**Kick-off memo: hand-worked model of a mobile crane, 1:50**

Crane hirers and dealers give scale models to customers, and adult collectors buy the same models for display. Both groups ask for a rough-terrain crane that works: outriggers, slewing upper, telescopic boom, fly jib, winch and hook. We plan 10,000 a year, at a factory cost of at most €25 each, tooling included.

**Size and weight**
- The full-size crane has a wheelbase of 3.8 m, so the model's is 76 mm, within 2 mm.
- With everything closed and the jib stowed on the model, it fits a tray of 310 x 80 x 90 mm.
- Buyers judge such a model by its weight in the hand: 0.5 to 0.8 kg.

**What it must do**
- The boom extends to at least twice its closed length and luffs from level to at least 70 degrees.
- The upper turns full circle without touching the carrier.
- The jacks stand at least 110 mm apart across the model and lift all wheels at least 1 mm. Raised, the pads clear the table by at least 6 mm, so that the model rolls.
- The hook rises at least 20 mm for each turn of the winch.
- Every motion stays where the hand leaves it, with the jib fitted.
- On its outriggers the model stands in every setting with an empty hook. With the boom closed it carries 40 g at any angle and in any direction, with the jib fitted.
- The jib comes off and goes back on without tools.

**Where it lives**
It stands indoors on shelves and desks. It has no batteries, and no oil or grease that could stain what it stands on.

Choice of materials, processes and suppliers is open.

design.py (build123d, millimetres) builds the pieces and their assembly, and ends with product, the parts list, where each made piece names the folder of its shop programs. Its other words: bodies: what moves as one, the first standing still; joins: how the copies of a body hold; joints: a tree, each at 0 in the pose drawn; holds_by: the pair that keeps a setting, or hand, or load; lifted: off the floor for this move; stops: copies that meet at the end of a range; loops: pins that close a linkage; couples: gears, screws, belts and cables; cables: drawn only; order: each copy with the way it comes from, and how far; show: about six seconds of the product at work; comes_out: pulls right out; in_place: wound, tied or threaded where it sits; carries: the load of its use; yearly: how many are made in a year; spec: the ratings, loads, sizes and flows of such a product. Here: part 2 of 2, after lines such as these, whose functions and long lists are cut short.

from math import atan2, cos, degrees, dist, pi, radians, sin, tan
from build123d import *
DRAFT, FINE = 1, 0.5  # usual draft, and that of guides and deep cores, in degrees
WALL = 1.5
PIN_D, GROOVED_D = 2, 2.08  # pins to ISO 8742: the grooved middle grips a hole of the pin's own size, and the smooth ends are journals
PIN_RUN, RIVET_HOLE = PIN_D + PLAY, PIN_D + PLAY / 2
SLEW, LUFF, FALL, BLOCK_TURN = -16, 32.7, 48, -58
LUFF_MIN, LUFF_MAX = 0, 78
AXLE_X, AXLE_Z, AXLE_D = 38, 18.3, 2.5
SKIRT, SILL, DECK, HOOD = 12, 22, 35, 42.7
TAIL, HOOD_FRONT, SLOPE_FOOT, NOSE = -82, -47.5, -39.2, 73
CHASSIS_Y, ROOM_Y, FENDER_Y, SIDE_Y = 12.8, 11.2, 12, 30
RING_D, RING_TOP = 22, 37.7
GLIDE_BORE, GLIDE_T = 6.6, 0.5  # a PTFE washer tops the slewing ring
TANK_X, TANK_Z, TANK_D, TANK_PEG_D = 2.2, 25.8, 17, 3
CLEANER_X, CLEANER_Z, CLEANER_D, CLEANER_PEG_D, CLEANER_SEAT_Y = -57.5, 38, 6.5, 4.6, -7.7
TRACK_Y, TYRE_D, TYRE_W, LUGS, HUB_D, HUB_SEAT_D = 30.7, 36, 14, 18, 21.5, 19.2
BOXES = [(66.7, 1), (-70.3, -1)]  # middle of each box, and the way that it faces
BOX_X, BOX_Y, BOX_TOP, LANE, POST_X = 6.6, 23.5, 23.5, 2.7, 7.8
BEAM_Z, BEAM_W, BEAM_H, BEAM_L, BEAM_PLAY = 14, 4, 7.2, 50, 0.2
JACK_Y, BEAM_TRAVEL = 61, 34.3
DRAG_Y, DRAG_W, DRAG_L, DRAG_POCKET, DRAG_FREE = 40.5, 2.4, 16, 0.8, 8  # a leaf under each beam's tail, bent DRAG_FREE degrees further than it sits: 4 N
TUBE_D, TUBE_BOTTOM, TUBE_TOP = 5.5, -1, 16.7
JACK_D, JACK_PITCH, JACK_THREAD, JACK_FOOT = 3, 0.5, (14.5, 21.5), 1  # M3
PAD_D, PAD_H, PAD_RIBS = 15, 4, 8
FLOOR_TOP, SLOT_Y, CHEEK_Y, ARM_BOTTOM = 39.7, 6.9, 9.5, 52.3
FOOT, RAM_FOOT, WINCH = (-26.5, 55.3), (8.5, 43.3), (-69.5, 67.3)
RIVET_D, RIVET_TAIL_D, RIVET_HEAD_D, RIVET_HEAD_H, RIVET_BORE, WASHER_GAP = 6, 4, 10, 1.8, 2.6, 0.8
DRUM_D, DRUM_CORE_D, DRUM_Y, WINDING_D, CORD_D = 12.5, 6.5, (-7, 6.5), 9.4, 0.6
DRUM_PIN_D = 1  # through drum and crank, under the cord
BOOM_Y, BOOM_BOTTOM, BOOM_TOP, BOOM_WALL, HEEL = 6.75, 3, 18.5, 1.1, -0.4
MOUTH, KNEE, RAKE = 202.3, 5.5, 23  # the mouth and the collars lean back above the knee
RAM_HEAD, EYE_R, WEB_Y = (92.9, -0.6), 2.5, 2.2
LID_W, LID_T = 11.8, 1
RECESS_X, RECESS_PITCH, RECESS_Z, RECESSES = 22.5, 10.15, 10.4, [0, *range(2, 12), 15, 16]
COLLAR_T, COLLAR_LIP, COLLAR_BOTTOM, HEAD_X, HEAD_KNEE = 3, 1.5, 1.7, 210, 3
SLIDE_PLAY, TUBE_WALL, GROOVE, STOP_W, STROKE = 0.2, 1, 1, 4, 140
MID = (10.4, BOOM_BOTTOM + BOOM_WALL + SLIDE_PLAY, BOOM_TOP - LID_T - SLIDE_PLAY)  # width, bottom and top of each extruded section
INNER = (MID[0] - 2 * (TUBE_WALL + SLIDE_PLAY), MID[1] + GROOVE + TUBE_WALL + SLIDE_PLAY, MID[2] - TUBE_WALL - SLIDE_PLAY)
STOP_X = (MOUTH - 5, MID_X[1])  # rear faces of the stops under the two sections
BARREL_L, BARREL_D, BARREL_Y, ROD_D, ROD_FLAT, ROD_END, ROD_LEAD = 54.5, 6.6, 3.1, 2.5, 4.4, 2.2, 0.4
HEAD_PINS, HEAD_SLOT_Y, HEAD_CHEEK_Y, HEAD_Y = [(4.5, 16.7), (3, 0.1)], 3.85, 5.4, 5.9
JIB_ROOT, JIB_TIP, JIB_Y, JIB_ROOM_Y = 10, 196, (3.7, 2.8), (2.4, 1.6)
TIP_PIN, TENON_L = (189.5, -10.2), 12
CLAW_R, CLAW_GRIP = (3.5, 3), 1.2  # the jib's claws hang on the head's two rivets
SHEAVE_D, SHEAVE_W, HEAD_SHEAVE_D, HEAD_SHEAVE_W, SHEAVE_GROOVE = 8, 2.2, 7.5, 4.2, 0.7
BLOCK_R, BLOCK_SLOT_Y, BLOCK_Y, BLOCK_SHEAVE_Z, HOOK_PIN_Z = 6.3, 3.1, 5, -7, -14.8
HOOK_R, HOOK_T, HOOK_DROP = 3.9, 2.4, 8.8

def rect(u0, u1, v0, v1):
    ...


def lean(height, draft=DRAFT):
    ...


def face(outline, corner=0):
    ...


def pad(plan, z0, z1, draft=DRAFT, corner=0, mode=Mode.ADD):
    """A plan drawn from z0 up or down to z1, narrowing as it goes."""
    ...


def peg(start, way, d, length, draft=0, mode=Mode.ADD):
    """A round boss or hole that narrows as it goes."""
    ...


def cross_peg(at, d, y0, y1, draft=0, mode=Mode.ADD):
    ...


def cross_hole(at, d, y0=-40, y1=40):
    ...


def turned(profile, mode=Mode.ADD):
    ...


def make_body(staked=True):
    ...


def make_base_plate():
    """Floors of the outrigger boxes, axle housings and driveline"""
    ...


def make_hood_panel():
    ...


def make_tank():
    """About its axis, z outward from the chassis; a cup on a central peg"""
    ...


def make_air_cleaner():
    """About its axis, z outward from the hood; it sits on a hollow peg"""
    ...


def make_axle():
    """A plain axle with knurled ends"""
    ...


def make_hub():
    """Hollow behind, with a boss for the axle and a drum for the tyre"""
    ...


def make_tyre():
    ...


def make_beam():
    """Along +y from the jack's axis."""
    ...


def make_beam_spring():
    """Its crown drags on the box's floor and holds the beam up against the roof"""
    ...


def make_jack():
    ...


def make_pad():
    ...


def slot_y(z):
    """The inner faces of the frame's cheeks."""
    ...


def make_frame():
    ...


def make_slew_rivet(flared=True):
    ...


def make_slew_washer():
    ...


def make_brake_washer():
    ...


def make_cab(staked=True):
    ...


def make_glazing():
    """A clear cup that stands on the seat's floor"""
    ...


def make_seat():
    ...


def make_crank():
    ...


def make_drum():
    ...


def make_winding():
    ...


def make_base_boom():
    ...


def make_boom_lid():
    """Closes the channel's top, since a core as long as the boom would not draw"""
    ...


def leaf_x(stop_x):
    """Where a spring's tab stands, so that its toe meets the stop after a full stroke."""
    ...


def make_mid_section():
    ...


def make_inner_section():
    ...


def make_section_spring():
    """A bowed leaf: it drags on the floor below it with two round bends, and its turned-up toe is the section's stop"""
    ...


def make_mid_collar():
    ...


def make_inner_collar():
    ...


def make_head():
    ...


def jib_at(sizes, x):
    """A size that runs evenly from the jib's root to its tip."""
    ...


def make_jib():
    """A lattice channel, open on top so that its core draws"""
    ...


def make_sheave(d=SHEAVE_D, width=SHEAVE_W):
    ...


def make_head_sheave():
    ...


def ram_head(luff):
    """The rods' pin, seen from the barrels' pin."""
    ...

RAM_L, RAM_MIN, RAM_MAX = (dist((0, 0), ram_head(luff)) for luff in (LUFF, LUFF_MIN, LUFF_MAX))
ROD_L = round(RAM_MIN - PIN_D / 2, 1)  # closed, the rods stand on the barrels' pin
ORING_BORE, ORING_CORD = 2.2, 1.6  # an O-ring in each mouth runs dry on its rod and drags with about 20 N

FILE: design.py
SEAT_D, SEAT_L = 4.8, 2.2  # it is squeezed by 25% and fills 83% of its seat
LIP_T, LIP_BORE = 0.8, 3  # the mouth is heat-staked into a lip over the ring
SEAT_Z = BARREL_L - LIP_T - SEAT_L


def barrel_bore():
    """Cored from the foot"""
    with BuildPart() as bore:
        peg((0, 0, -4), (0, 0, 1), 3.7, SEAT_Z + 4, FINE)
    return bore.part

def make_barrels(drilled=True, staked=True):
    rim = 0 if staked else LIP_T * (SEAT_D**2 - LIP_BORE**2) / (BARREL_D**2 - SEAT_D**2)
    with BuildPart() as barrels:
        cross_peg((0, 0), BARREL_D + 0.2, 0.25 - SLOT_Y, SLOT_Y - 0.25)
        for y in (-BARREL_Y, BARREL_Y):
            peg((0, y, 0), (0, 0, 1), BARREL_D, BARREL_L + rim)
        for y in (-BARREL_Y, BARREL_Y):
            add(Pos(0, y, 0) * barrel_bore(), mode=Mode.SUBTRACT)
            peg((0, y, SEAT_Z), (0, 0, 1), SEAT_D, SEAT_L, mode=Mode.SUBTRACT)
            peg((0, y, BARREL_L - LIP_T), (0, 0, 1), LIP_BORE if staked else SEAT_D, LIP_T + rim, mode=Mode.SUBTRACT)
        if drilled:
            cross_hole((0, 0), PIN_D)
    return barrels.part


def make_rod():
    """Hangs from its eye, which is hammered flat"""
    root, half = ROD_END - ROD_FLAT, (0.98 * ROD_D, 0.2 * ROD_D)
    with BuildPart() as rod:
        pad(rect(-half[0], half[0], -half[1], half[1]), root, ROD_END, 0)
        with BuildSketch(Plane.XY.offset(root)):
            Rectangle(2 * half[0], 2 * half[1])
        with BuildSketch(Plane.XY.offset(root - 1.2 * ROD_D)):
            Circle(ROD_D / 2)
        loft()
        peg((0, 0, root - 1.2 * ROD_D), (0, 0, -1), ROD_D, ROD_L + root - 1.2 * ROD_D)
        chamfer(rod.edges().sort_by(Axis.Z)[0], ROD_LEAD)
        cross_hole((0, 0), PIN_RUN)
    return rod.part


# Hook block
def make_block():
    with BuildPart() as block:
        with BuildSketch(Plane.XZ):
            with Locations((0, BLOCK_SHEAVE_Z)):
                Circle(BLOCK_R)
            add(face([(-1.2, 1.3), (-4.4, -2.5), (4.4, -2.5), (1.2, 1.3)]))
            add(face([(-2.4, -12), (-2.4, HOOK_PIN_Z - 1), (-1.2, HOOK_PIN_Z - 2.8), (1.2, HOOK_PIN_Z - 2.8), (2.4, HOOK_PIN_Z - 1), (2.4, -12)]))
        extrude(amount=BLOCK_Y - 0.3, both=True)
        cross_peg((0, HOOK_PIN_Z), 4, -BLOCK_Y, BLOCK_Y)
        cross_peg((0, BLOCK_SHEAVE_Z), 3.6, -BLOCK_Y, BLOCK_Y)
        pad([(x, side * (BLOCK_SLOT_Y + lean(abs(x)))) for side in (-1, 1) for x in (8 * side, 0, -8 * side)], -25, 5, 0, mode=Mode.SUBTRACT)
        cross_peg((0, 0), 2.2, -4, 4)  # becket
        for side in (-1, 1):
            cross_peg((0, BLOCK_SHEAVE_Z), 6, side * (BLOCK_SLOT_Y + 0.3), side * (SHEAVE_W / 2 + 0.2), 5)
        for z in (BLOCK_SHEAVE_Z, HOOK_PIN_Z):
            cross_hole((0, z), RIVET_HOLE)
    return block.part


def make_hook():
    with BuildPart() as hook:
        with BuildSketch(Plane.XZ):
            with Locations((0, -HOOK_DROP)):
                Circle(HOOK_R)
            add(face([(-1.2, 0), (-1.2, -4), (-3, -6.4), (1.2, -6.4), (1.2, 0)]))  # shank
            add(face([(1.9, -HOOK_DROP), (HOOK_R - 0.05, -HOOK_DROP - 0.5), (4.4, -5.6), (2.5, -5.6)]))  # point
            with Locations((0, -HOOK_DROP)):
                Circle(1.4, mode=Mode.SUBTRACT)
            add(face([(-0.9, 1 - HOOK_DROP), (1.2, -4.6), (3, -4.6), (3, -5.6), (1.35, -0.3 - HOOK_DROP)]), mode=Mode.SUBTRACT)  # throat
        extrude(amount=HOOK_T / 2, both=True)
        cross_peg((0, 0), 4.2, 0.2 - BLOCK_SLOT_Y, BLOCK_SLOT_Y - 0.2)  # crosshead
        cross_hole((0, 0), PIN_D + 0.5)
    return hook.part


# Bought parts
def make_spring_pin(length, d):
    with BuildPart() as pin:
        Cylinder(d / 2, length)
        Hole(0.3 * d)
    return pin.part


def make_grooved_pin(length):
    with BuildPart() as pin:
        Cylinder(PIN_D / 2, length)
        chamfer(pin.edges().filter_by(GeomType.CIRCLE), 0.2)
        Cylinder(GROOVED_D / 2, length / 3)
    return pin.part


def make_glide_washer():
    with BuildPart() as washer:
        turned(rect(GLIDE_BORE / 2, RING_D / 2, 0, GLIDE_T))
    return washer.part


def make_o_ring():
    with BuildPart() as ring:
        Torus((ORING_BORE + ORING_CORD) / 2, ORING_CORD / 2)
    return ring.part


def make_hollow_rivet(grip, solid=0):
    """Solid for so much of its length, from the head."""
    with BuildPart() as rivet:
        Cylinder(1.6, grip + 0.6)
        turned(rect(PIN_D / 2, 2, -grip / 2, grip / 2), Mode.SUBTRACT)
        peg((0, 0, solid - grip / 2 - 0.3), (0, 0, 1), PIN_D - 0.6, grip + 0.6, mode=Mode.SUBTRACT)
    return rivet.part


# Places
def across(at):
    """On a pin at (x, z): z points along +y."""
    return Location((at[0], 0, at[1]), (-90, 0, 0))


UPPER = Rot(0, 0, SLEW)
BOOM = UPPER * Pos(FOOT[0], 0, FOOT[1]) * Rot(0, -LUFF, 0)
HEAD = BOOM * Pos(HEAD_X, 0, 0)
RAM = UPPER * Pos(RAM_FOOT[0], 0, RAM_FOOT[1]) * Rot(0, degrees(atan2(*ram_head(LUFF))), 0)
LAP = SHEAVE_D / 2 - SHEAVE_GROOVE + CORD_D / 2  # from a sheave's pin to the cord
TIP = HEAD * Pos(TIP_PIN[0], 0, TIP_PIN[1]) * Rot(0, LUFF, 0)
BLOCK = TIP * Pos(LAP, 0, -FALL) * Rot(0, 0, BLOCK_TURN - SLEW)
WHEELS = [Location((x, side * TRACK_Y, AXLE_Z), (-90 * side, 0, 0)) for x in (AXLE_X, -AXLE_X) for side in (-1, 1)]
JACKS = [Location((x - side * way * LANE, side * JACK_Y, 0), (0, 0, 90 + 90 * side)) for x, way in BOXES for side in (-1, 1)]
TIP_GRIP = round(2 * jib_at(JIB_Y, TIP_PIN[0] - 1.5), 1)

if __name__ == "__main__":
    hub, tyre, axle, beam, jack, foot, rod, leaf = make_hub(), make_tyre(), make_axle(), make_beam(), make_jack(), make_pad(), make_rod(), make_section_spring()
    drag, o_ring, sheave, head_sheave, head_rivet, block_rivet = make_beam_spring(), make_o_ring(), make_sheave(), make_head_sheave(), make_hollow_rivet(2 * HEAD_Y), make_hollow_rivet(2 * BLOCK_Y, 9)
    assembly = Compound(children=[
        Location() * make_body(),  # Body-1
        Location() * make_base_plate(),  # Base plate-1
        Pos(HOOD_FRONT, 0, HOOD) * make_hood_panel(),  # Hood panel-1
        Location((TANK_X, lean(TANK_Z - SKIRT) - CHASSIS_Y, TANK_Z), (90 - DRAFT, 0, 0)) * make_tank(),  # Tank-1
        Location((CLEANER_X, lean(CLEANER_Z - CLEANER_D / 2 - SKIRT) - CHASSIS_Y, CLEANER_Z), (90, 0, 0)) * make_air_cleaner(),  # Air cleaner-1
        *[across((x, AXLE_Z)) * axle for x in (AXLE_X, -AXLE_X)],  # Axle
        *[place * hub for place in WHEELS],  # Hub
        *[place * Pos(0, 0, -0.3 - TYRE_W / 2) * tyre for place in WHEELS],  # Tyre
        *[place * Pos(0, 0, BEAM_Z) * beam for place in JACKS],  # Beam
        *[place * Pos(0, DRAG_Y, BEAM_Z) * Rot(0, 0, 90) * drag for place in JACKS],  # Beam spring
        *[place * jack for place in JACKS],  # Jack
        *[place * foot for place in JACKS],  # Pad
        UPPER * make_frame(),  # Slewing frame-1
        UPPER * make_slew_rivet(),  # Slew rivet-1
        Pos(0, 0, DECK - WALL - WASHER_GAP) * make_slew_washer(),  # Slew washer-1
        Pos(0, 0, RING_TOP - GLIDE_T) * make_glide_washer(),  # Glide washer-1
        UPPER * make_cab(),  # Cab-1
        UPPER * make_glazing(),  # Glazing-1
        UPPER * make_seat(),  # Seat-1
        UPPER * Pos(WINCH[0], 0, WINCH[1]) * make_crank(),  # Crank-1
        UPPER * across(WINCH) * make_drum(),  # Drum-1
        UPPER * across(WINCH) * Rot(0, 90, 0) * make_spring_pin(6, DRUM_PIN_D),  # Drum pin-1
        UPPER * across(WINCH) * make_winding(),  # Wound cord-1
        UPPER * across(WINCH) * Pos(0, 0, slot_y(WINCH[1])) * Rot(180, 0, 0) * make_brake_washer(),  # Brake washer-1
        BOOM * make_base_boom(),  # Base boom-1
        BOOM * Pos(HEEL, 0, BOOM_TOP - LID_T) * make_boom_lid(),  # Boom lid-1
        BOOM * make_mid_section(),  # Mid section-1
        BOOM * make_inner_section(),  # Inner section-1
        *[BOOM * Pos(leaf_x(x), 0, section[1] - SLIDE_PLAY) * leaf for x, section in zip(STOP_X, (MID, INNER))],  # Section spring
        BOOM * Pos(MOUTH, 0, 0) * make_mid_collar(),  # Mid collar-1
        BOOM * Pos(MOUTH + COLLAR_T, 0, 0) * make_inner_collar(),  # Inner collar-1
        HEAD * make_head(),  # Head-1
        HEAD * make_jib(),  # Jib-1
        *[HEAD * across(at) * head_sheave for at in HEAD_PINS],  # Head sheave
        *[HEAD * across(at) * head_rivet for at in HEAD_PINS],  # Head rivet
        HEAD * across(TIP_PIN) * sheave,  # Sheave-1
        HEAD * across(TIP_PIN) * make_hollow_rivet(TIP_GRIP),  # Tip rivet-1
        RAM * make_barrels(),  # Barrels-1
        *[RAM * Pos(0, y, SEAT_Z + SEAT_L / 2) * o_ring for y in (-BARREL_Y, BARREL_Y)],  # Friction ring
        *[RAM * Pos(0, y, RAM_L) * rod for y in (-BARREL_Y, BARREL_Y)],  # Rod

        UPPER * across(FOOT) * make_grooved_pin(20),  # Foot pin-1
        UPPER * across(RAM_FOOT) * make_grooved_pin(18),  # Barrel pin-1
        BOOM * across(RAM_HEAD) * make_grooved_pin(14),  # Rod pin-1
        BLOCK * make_block(),  # Hook block-1
        BLOCK * across((0, BLOCK_SHEAVE_Z)) * sheave,  # Sheave-2
        BLOCK * Pos(0, 0, HOOK_PIN_Z) * make_hook(),  # Hook-1

        *[BLOCK * across((0, z)) * block_rivet for z in (BLOCK_SHEAVE_Z, HOOK_PIN_Z)],  # Block rivet
    ])


def point(place, x=0, y=0, z=0):
    return [round(v, 3) for v in (place * Pos(x, y, z)).position]


def way_of(place, x=0, y=0, z=0):
    return [round(v, 5) for v in (place * Pos(x, y, z)).position - place.position]


def made(name, material, finish, **more):
    return {name: {"folder": name.lower().replace(" ", "_"), "material": material, "finish": finish, **more}}


def hinge(name, on, place, at=(0, 0), **more):
    return {"name": name, "type": "hinge", "on": on, "moves": name, "at": point(place, at[0], 0, at[1]), "axis": way_of(place, y=-1), **more}


def slide(name, on, place, axis, travel, **more):
    return {"name": name, "type": "slide", "on": on, "moves": name, "at": point(place), "axis": way_of(place, *axis), "range": travel, **more}


def put(copies, place=Location(), x=0, y=0, z=0, travel=30):
    return {"put": copies.split(", "), "from": way_of(place, x, y, z), "travel": travel}


def over(pin, r, angle):
    """The cord on a sheave of the head or jib, so many degrees past its top."""
    place = HEAD * Pos(pin[0], 0, pin[1]) * Rot(0, angle, 0)
    return ["inner section", point(place, z=r), way_of(place, 1)]


def group(name, first, *steps):
    return {"group": name, "steps": [{"put": [first]}, *steps]}


RED, WHITE, CREAM, STEEL, ACETAL = "#a3141c paint", "#e9e6da paint", "#e6dfc4 plastic", "cold-heading steel C10C", "acetal (POM)"
ANODISED = "#1b1b1b anodised"
FOUR = (1, 2, 3, 4)
LIFT = pi * (WINDING_D - CORD_D) / 360  # mm of cord a degree
HOIST = (-36, 180)
SPRING = {"material": "stainless spring steel 301", "finish": "stainless steel", "flexible": True}
GROOVED_PIN = {"finish": "blackened steel", "material": "free-cutting steel 11SMnPb30"}
HOLLOW_RIVET = {"finish": "#3a3226 paint", "material": "brass C260", "set": True}
KNOT = [(0, 0, 2, (1, 0, -1)), (1.4, 0, 0, (0, 0, -1)), (0, 0, -1.4, (-1, 0, 0)), (-1.4, 0, 0, (0, 0, 1)), (0, 0.5, 2.2, (1, 1, 2)), (1.5, 2, 4.5, (1, 1, 1)), (3, 5, 6.5, (1, 2, 1))]
KNOT_END = [(0, 0.3, 2.4, (1, 1, 2)), (0.8, 1.2, 5.5, (1, 1, 5)), (1.2, 2, 9.5, (0, 1, 6))]
CORD = {"d": CORD_D, "finish": "#1c1c26 fabric"}

product = {
    "name": "Rough-terrain crane model, 1:50",
    "yearly": 10000,
    "pieces": {
        **made("Body", "zinc", RED, set=True), **made("Base plate", "zinc", RED),
        **made("Hood panel", "ABS", "#1b1b1b plastic"), **made("Tank", "ABS", "#a3141c plastic"), **made("Air cleaner", "ABS", "#a3141c plastic"),
        **made("Axle", STEEL, "zinc steel"), **made("Hub", "ABS", CREAM), **made("Tyre", "TPE", "black rubber"),
        **made("Beam", "zinc", RED, threads=[{"male": False, "d": JACK_D, "pitch": JACK_PITCH, "from": [0, 0, TUBE_BOTTOM], "to": [0, 0, TUBE_TOP]}]),
        **made("Jack", STEEL, "nickel", threads=[{"male": True, "d": JACK_D, "pitch": JACK_PITCH, "from": [0, 0, JACK_THREAD[0]], "to": [0, 0, JACK_THREAD[1]]}]),
        **made("Pad", "zinc", "nickel"),
        **made("Slewing frame", "zinc", WHITE), **made("Slew rivet", STEEL, "zinc steel", set=True),
        **made("Cab", "zinc", WHITE, set=True), **made("Glazing", "PS", "clear"), **made("Seat", "ABS", "#34373b plastic"),
        **made("Crank", STEEL, "nickel"), **made("Drum", ACETAL, "#1b1b1b plastic"),
        **made("Base boom", "zinc", WHITE), **made("Boom lid", "aluminium 5052-H32", WHITE),
        **made("Mid section", "aluminium 6063-T6", ANODISED), **made("Inner section", "aluminium 6063-T6", ANODISED),
        **made("Section spring", **SPRING), **made("Beam spring", **SPRING), **made("Slew washer", **SPRING), **made("Brake washer", **SPRING),
        **made("Mid collar", "ABS", "#1b1b1b plastic"), **made("Inner collar", "ABS", "#1b1b1b plastic"),
        **made("Head", "zinc", WHITE), **made("Jib", "zinc", WHITE),
        **made("Head sheave", "brass C360", "brass"), **made("Sheave", "brass C360", "brass"),
        **made("Barrels", ACETAL, "#e9e6da plastic", set=True), **made("Rod", STEEL, "nickel"),
        **made("Hook block", "zinc", "#262424 paint"), **made("Hook", "zinc", "#262424 paint"),
        "Wound cord": {"bought": "twisted polyester cord 0.6", "finish": CORD["finish"], "material": "fabric", "grams": 0.4},  # tied to the drum; one length with the cables below
        "Friction ring": {"bought": f"ORING {ORING_BORE}x{ORING_CORD}", "finish": "black rubber", "material": "rubber NBR"},
        "Glide washer": {"bought": f"PTFE washer {GLIDE_BORE} x {RING_D} x {GLIDE_T}", "finish": "white plastic", "material": "PTFE"},
        "Foot pin": {"bought": "grooved pin ISO 8742 2x20", **GROOVED_PIN}, "Barrel pin": {"bought": "grooved pin ISO 8742 2x18", **GROOVED_PIN},
        "Rod pin": {"bought": "grooved pin ISO 8742 2x14", **GROOVED_PIN},
        "Drum pin": {"bought": "spring pin ISO 8752 1x6", "finish": "blackened steel", "material": "spring steel"},
        "Block rivet": {"bought": "semi-tubular rivet 2 x 11", **HOLLOW_RIVET},  # all these rivets are rolled to a stop of the press, so that the cheeks stay apart
        "Head rivet": {"bought": "tubular rivet 2 x 0.3 x 14", **HOLLOW_RIVET}, "Tip rivet": {"bought": "tubular rivet 2 x 0.3 x 7.5", **HOLLOW_RIVET},
    },
    "bodies": {
        "carrier": ["Body-1", "Base plate-1", "Hood panel-1", "Tank-1", "Air cleaner-1", "Slew washer-1", "Glide washer-1"],
        "front wheels": ["Axle-1", "Hub-1", "Hub-2", "Tyre-1", "Tyre-2"], "rear wheels": ["Axle-2", "Hub-3", "Hub-4", "Tyre-3", "Tyre-4"],
        **{f"beam {n}": [f"Beam-{n}", f"Beam spring-{n}"] for n in FOUR}, **{f"jack {n}": [f"Jack-{n}", f"Pad-{n}"] for n in FOUR},
        "upper": ["Slewing frame-1", "Slew rivet-1", "Cab-1", "Glazing-1", "Seat-1", "Brake washer-1"],
        "winch": ["Crank-1", "Drum-1", "Drum pin-1", "Wound cord-1"],
        "boom": ["Base boom-1", "Boom lid-1", "Foot pin-1", "Rod pin-1"],
        "mid section": ["Mid section-1", "Mid collar-1", "Section spring-1"],
        "inner section": ["Inner section-1", "Inner collar-1", "Section spring-2", "Head-1", "Jib-1", "Head rivet-1", "Head rivet-2", "Tip rivet-1"],
        "upper sheave": ["Head sheave-1"], "lower sheave": ["Head sheave-2"], "tip sheave": ["Sheave-1"],
        "barrels": ["Barrels-1", "Barrel pin-1", "Friction ring-1", "Friction ring-2"], "rods": ["Rod-1", "Rod-2"],
        "block": ["Hook block-1", "Block rivet-1", "Block rivet-2"], "block sheave": ["Sheave-2"], "hook": ["Hook-1"],
    },
    "joins": [
        ["Body-1", "Base plate-1", "stake"], *[[name, "Body-1", "glue"] for name in ("Hood panel-1", "Tank-1", "Air cleaner-1")],
        *[join for n in FOUR for join in ([f"Hub-{n}", f"Axle-{(n + 1) // 2}", "press"], [f"Tyre-{n}", f"Hub-{n}", "press"], [f"Jack-{n}", f"Pad-{n}", "press"])],  # the tyres are stretched on
        ["Slew rivet-1", "Slewing frame-1", "stake"], ["Cab-1", "Slewing frame-1", "stake"], ["Seat-1", "Cab-1", "glue"], ["Barrel pin-1", "Barrels-1", "press"],
        ["Drum pin-1", "Crank-1", "press"], ["Drum pin-1", "Drum-1", "press"], ["Wound cord-1", "Drum-1", "linked"],
        ["Boom lid-1", "Base boom-1", "glue"], ["Foot pin-1", "Base boom-1", "press"], ["Rod pin-1", "Base boom-1", "press"],
        ["Mid collar-1", "Mid section-1", "glue"], ["Inner collar-1", "Inner section-1", "glue"], ["Head-1", "Inner section-1", "glue"],
        ["Head rivet-1", "Head-1", "stake"], ["Head rivet-2", "Head-1", "stake"], ["Tip rivet-1", "Jib-1", "stake"],
        ["Jib-1", "Head rivet-1", "rests"], ["Jib-1", "Head rivet-2", "rests"],  # lifted at its root, the jib comes off, to be stowed beside the boom
        ["Barrels-1", "Friction ring-1", "stake"], ["Barrels-1", "Friction ring-2", "stake"], ["Block rivet-1", "Hook block-1", "stake"], ["Block rivet-2", "Hook block-1", "stake"],
    ],
    "joints": [
        hinge("front wheels", "carrier", Location(), (AXLE_X, AXLE_Z)), hinge("rear wheels", "carrier", Location(), (-AXLE_X, AXLE_Z)),  # plain axles that don't steer
        *[slide(f"beam {n}", "carrier", place * Pos(0, BEAM_L, BEAM_Z), (0, 1, 0), [0, BEAM_TRAVEL], after={f"jack {n}": 720}, holds_by=[f"Beam spring-{n}", "Base plate-1"]) for n, place in zip(FOUR, JACKS)],
        # It is the jacks, screwed down, that lift the model
        *[{"name": f"jack {n}", "type": "screw", "on": f"beam {n}", "moves": f"jack {n}", "at": point(place, z=BEAM_Z), "axis": [0, 0, 1], "pitch": JACK_PITCH,
           "range": [360 * (BEAM_Z + TUBE_BOTTOM - z) / JACK_PITCH for z in (JACK_THREAD[1] + JACK_PITCH, PAD_H)], "comes_out": True, "lifted": True} for n, place in zip(FOUR, JACKS)],
        {"name": "upper", "type": "hinge", "on": "carrier", "moves": "upper", "at": [0, 0, RING_TOP], "axis": [0, 0, 1], "holds_by": ["Slew washer-1", "Slew rivet-1"]},
        hinge("winch", "upper", UPPER, WINCH, holds_by=["Brake washer-1", "Drum-1"]),  # the washer may turn with the drum, whose far flange drags too
        hinge("boom", "upper", BOOM, range=[LUFF_MIN - LUFF, LUFF_MAX - LUFF], holds_by=["Friction ring-1", "Rod-1"]),  # the hook is wound up for a level boom and let down for a steep one
        hinge("barrels", "upper", RAM),
        slide("rods", "barrels", RAM, (0, 0, 1), [RAM_MIN - RAM_L, RAM_MAX - RAM_L], holds_by=["Friction ring-2", "Rod-2"]),
        slide("mid section", "boom", BOOM * Pos(MOUTH, 0, RECESS_Z), (1, 0, 0), [0, STROKE], holds_by=["Section spring-1", "Base boom-1"]),
        slide("inner section", "mid section", BOOM * Pos(MOUTH, 0, RECESS_Z), (1, 0, 0), [0, STROKE], holds_by=["Section spring-2", "Mid section-1"]),
        hinge("upper sheave", "inner section", HEAD, HEAD_PINS[0]), hinge("lower sheave", "inner section", HEAD, HEAD_PINS[1]), hinge("tip sheave", "inner section", TIP),
        {"name": "block", "type": "cord", "on": "inner section", "moves": "block", "at": point(TIP, LAP), "axis": [0, 0, -1], "range": HOIST},
        hinge("block sheave", "block", BLOCK, (0, BLOCK_SHEAVE_Z)), hinge("hook", "block", BLOCK, (0, HOOK_PIN_Z), slack=True),
    ],
    "loops": [{"between": ["rods", "boom"], "at": point(RAM, z=RAM_L), "axis": way_of(RAM, y=-1)}],
    "couples": [{"follows": "block", "drive": "winch", "ratio": LIFT, "drum": "Drum-1"}],  # luffing and telescoping take up cord too, which the winch must pay out
    "stops": [
        *[{"joint": f"beam {n}", "at": at, "between": [f"Beam-{n}", "Body-1"]} for n in FOUR for at in (0, BEAM_TRAVEL)],
        {"joint": "boom", "at": LUFF_MIN - LUFF, "between": ["Rod-1", "Barrel pin-1"]}, {"joint": "boom", "at": LUFF_MAX - LUFF, "between": ["Base boom-1", "Slewing frame-1"]},
        {"joint": "mid section", "at": 0, "between": ["Mid collar-1", "Base boom-1"]}, {"joint": "mid section", "at": STROKE, "between": ["Section spring-1", "Base boom-1"]},
        {"joint": "inner section", "at": 0, "between": ["Inner collar-1", "Mid collar-1"]}, {"joint": "inner section", "at": STROKE, "between": ["Section spring-2", "Mid collar-1"]},
    ],
    "cables": [
        {**CORD, "through": [["upper", point(UPPER * Pos(WINCH[0], 0, WINCH[1]) * Rot(0, -LUFF, 0), z=(CORD_D - WINDING_D) / 2), way_of(BOOM, 1, 0, -0.03)],
                             over(HEAD_PINS[0], LAP - 0.25, 2), over(HEAD_PINS[0], LAP - 0.25, 8), *[over(TIP_PIN, LAP, angle) for angle in (8, 46, 84, 90 + LUFF)],
                             ["block", point(BLOCK, z=2), [0, 0, -1]]]},
        *[{**CORD, "through": [["block", point(BLOCK, x, y, z), way_of(BLOCK, *way)] for x, y, z, way in run]} for run in (KNOT, KNOT_END)],
    ],
    "order": [
        {"put": ["Body-1"]},
        put("Hood panel-1", z=1), put("Tank-1, Air cleaner-1", y=-1),
        group("cab", "Cab-1", put("Glazing-1", z=-1, travel=35), put("Seat-1", z=-1)),
        group("upper", "Slewing frame-1", put("@cab", z=1, travel=40), put("Drum-1", z=1), put("Brake washer-1", z=1), put("Crank-1", UPPER, y=-1, travel=35),
              put("Drum pin-1", UPPER, x=-1), {"put": ["Wound cord-1"], "in_place": "wound"}),
        put("Glide washer-1", z=1), put("@upper", z=1), put("Slew washer-1", z=-1), put("Slew rivet-1", z=-1, travel=35),
        *[step for n in FOUR for step in (group(f"jack {n}", f"Pad-{n}", put(f"Jack-{n}", z=1)), group(f"outrigger {n}", f"Beam-{n}", put(f"@jack {n}", z=-1)),
                                          put(f"@outrigger {n}", z=-1), put(f"Beam spring-{n}", z=-1))],
        put("Axle-1, Axle-2", z=-1), put("Base plate-1", z=-1),
        *[step for n, place in zip(FOUR, WHEELS) for step in (group(f"wheel {n}", f"Hub-{n}", put(f"Tyre-{n}", place, z=-1)), put(f"@wheel {n}", place, z=1))],
        group("mid", "Mid section-1", put("Section spring-1", BOOM, z=-1)),
        group("inner", "Inner section-1", put("Section spring-2", BOOM, z=-1)),
        group("jib", "Jib-1", put("Sheave-1", BOOM, z=1), put("Tip rivet-1", BOOM, y=1)),
        group("head", "Head-1", put("Head sheave-1, Head sheave-2", BOOM, x=1), put("Head rivet-1, Head rivet-2", BOOM, y=1)),
        group("boom", "Base boom-1", put("Boom lid-1", BOOM, z=1),
              put("@mid", BOOM, x=-1, travel=210), put("@inner", BOOM, x=1, travel=200), put("Mid collar-1", BOOM, x=1), put("Inner collar-1", BOOM, x=1), put("@head", BOOM, x=1)),
        group("cylinders", "Barrels-1", put("Friction ring-1, Friction ring-2", RAM, z=1), put("Rod-1, Rod-2", RAM, z=1, travel=45)),
        put("@cylinders", RAM, z=1), put("Barrel pin-1", UPPER, y=-1), put("@boom", BOOM, z=1), put("Foot pin-1, Rod pin-1", UPPER, y=-1),
        {"put": ["@jib"], "path": [way_of(BOOM, z=CLAW_GRIP + PIN_RUN / 2), way_of(BOOM, x=20)]},
        group("block", "Hook block-1", put("Sheave-2", BLOCK, x=1), put("Hook-1", BLOCK, z=-1), put("Block rivet-1, Block rivet-2", BLOCK, y=-1)),
        put("@block", z=-1),
    ],
    "show": [
        {"move": {"winch": 1800, "boom": 25, "upper": 0}, "seconds": 1.5},  # the cord that the sections will take up is paid out first
        {"move": {"mid section": 80, "inner section": 80, "boom": 25, "upper": 0}, "seconds": 1.2},
        {"move": {"boom": 25, "upper": 70}, "seconds": 1},
        {"move": {"mid section": 0, "inner section": 0, "boom": 25, "upper": 0}, "seconds": 1.2},
        {"move": {"winch": 0, "boom": 0, "upper": 0}, "seconds": 1.5},
    ],
    "carries": [{"on": ["Hook-1"], "newtons": 0.5}],  # out to 440 mm of reach; as on any crane the load falls beyond that, to 0.25 N at 550 and 0.08 N at the full 657
    "spec": {"grams": 680, "work": [{"drive": "winch", "by": "finger", "out": "block", "travel": round(360 * LIFT), "newtons": 0.5}]},
}
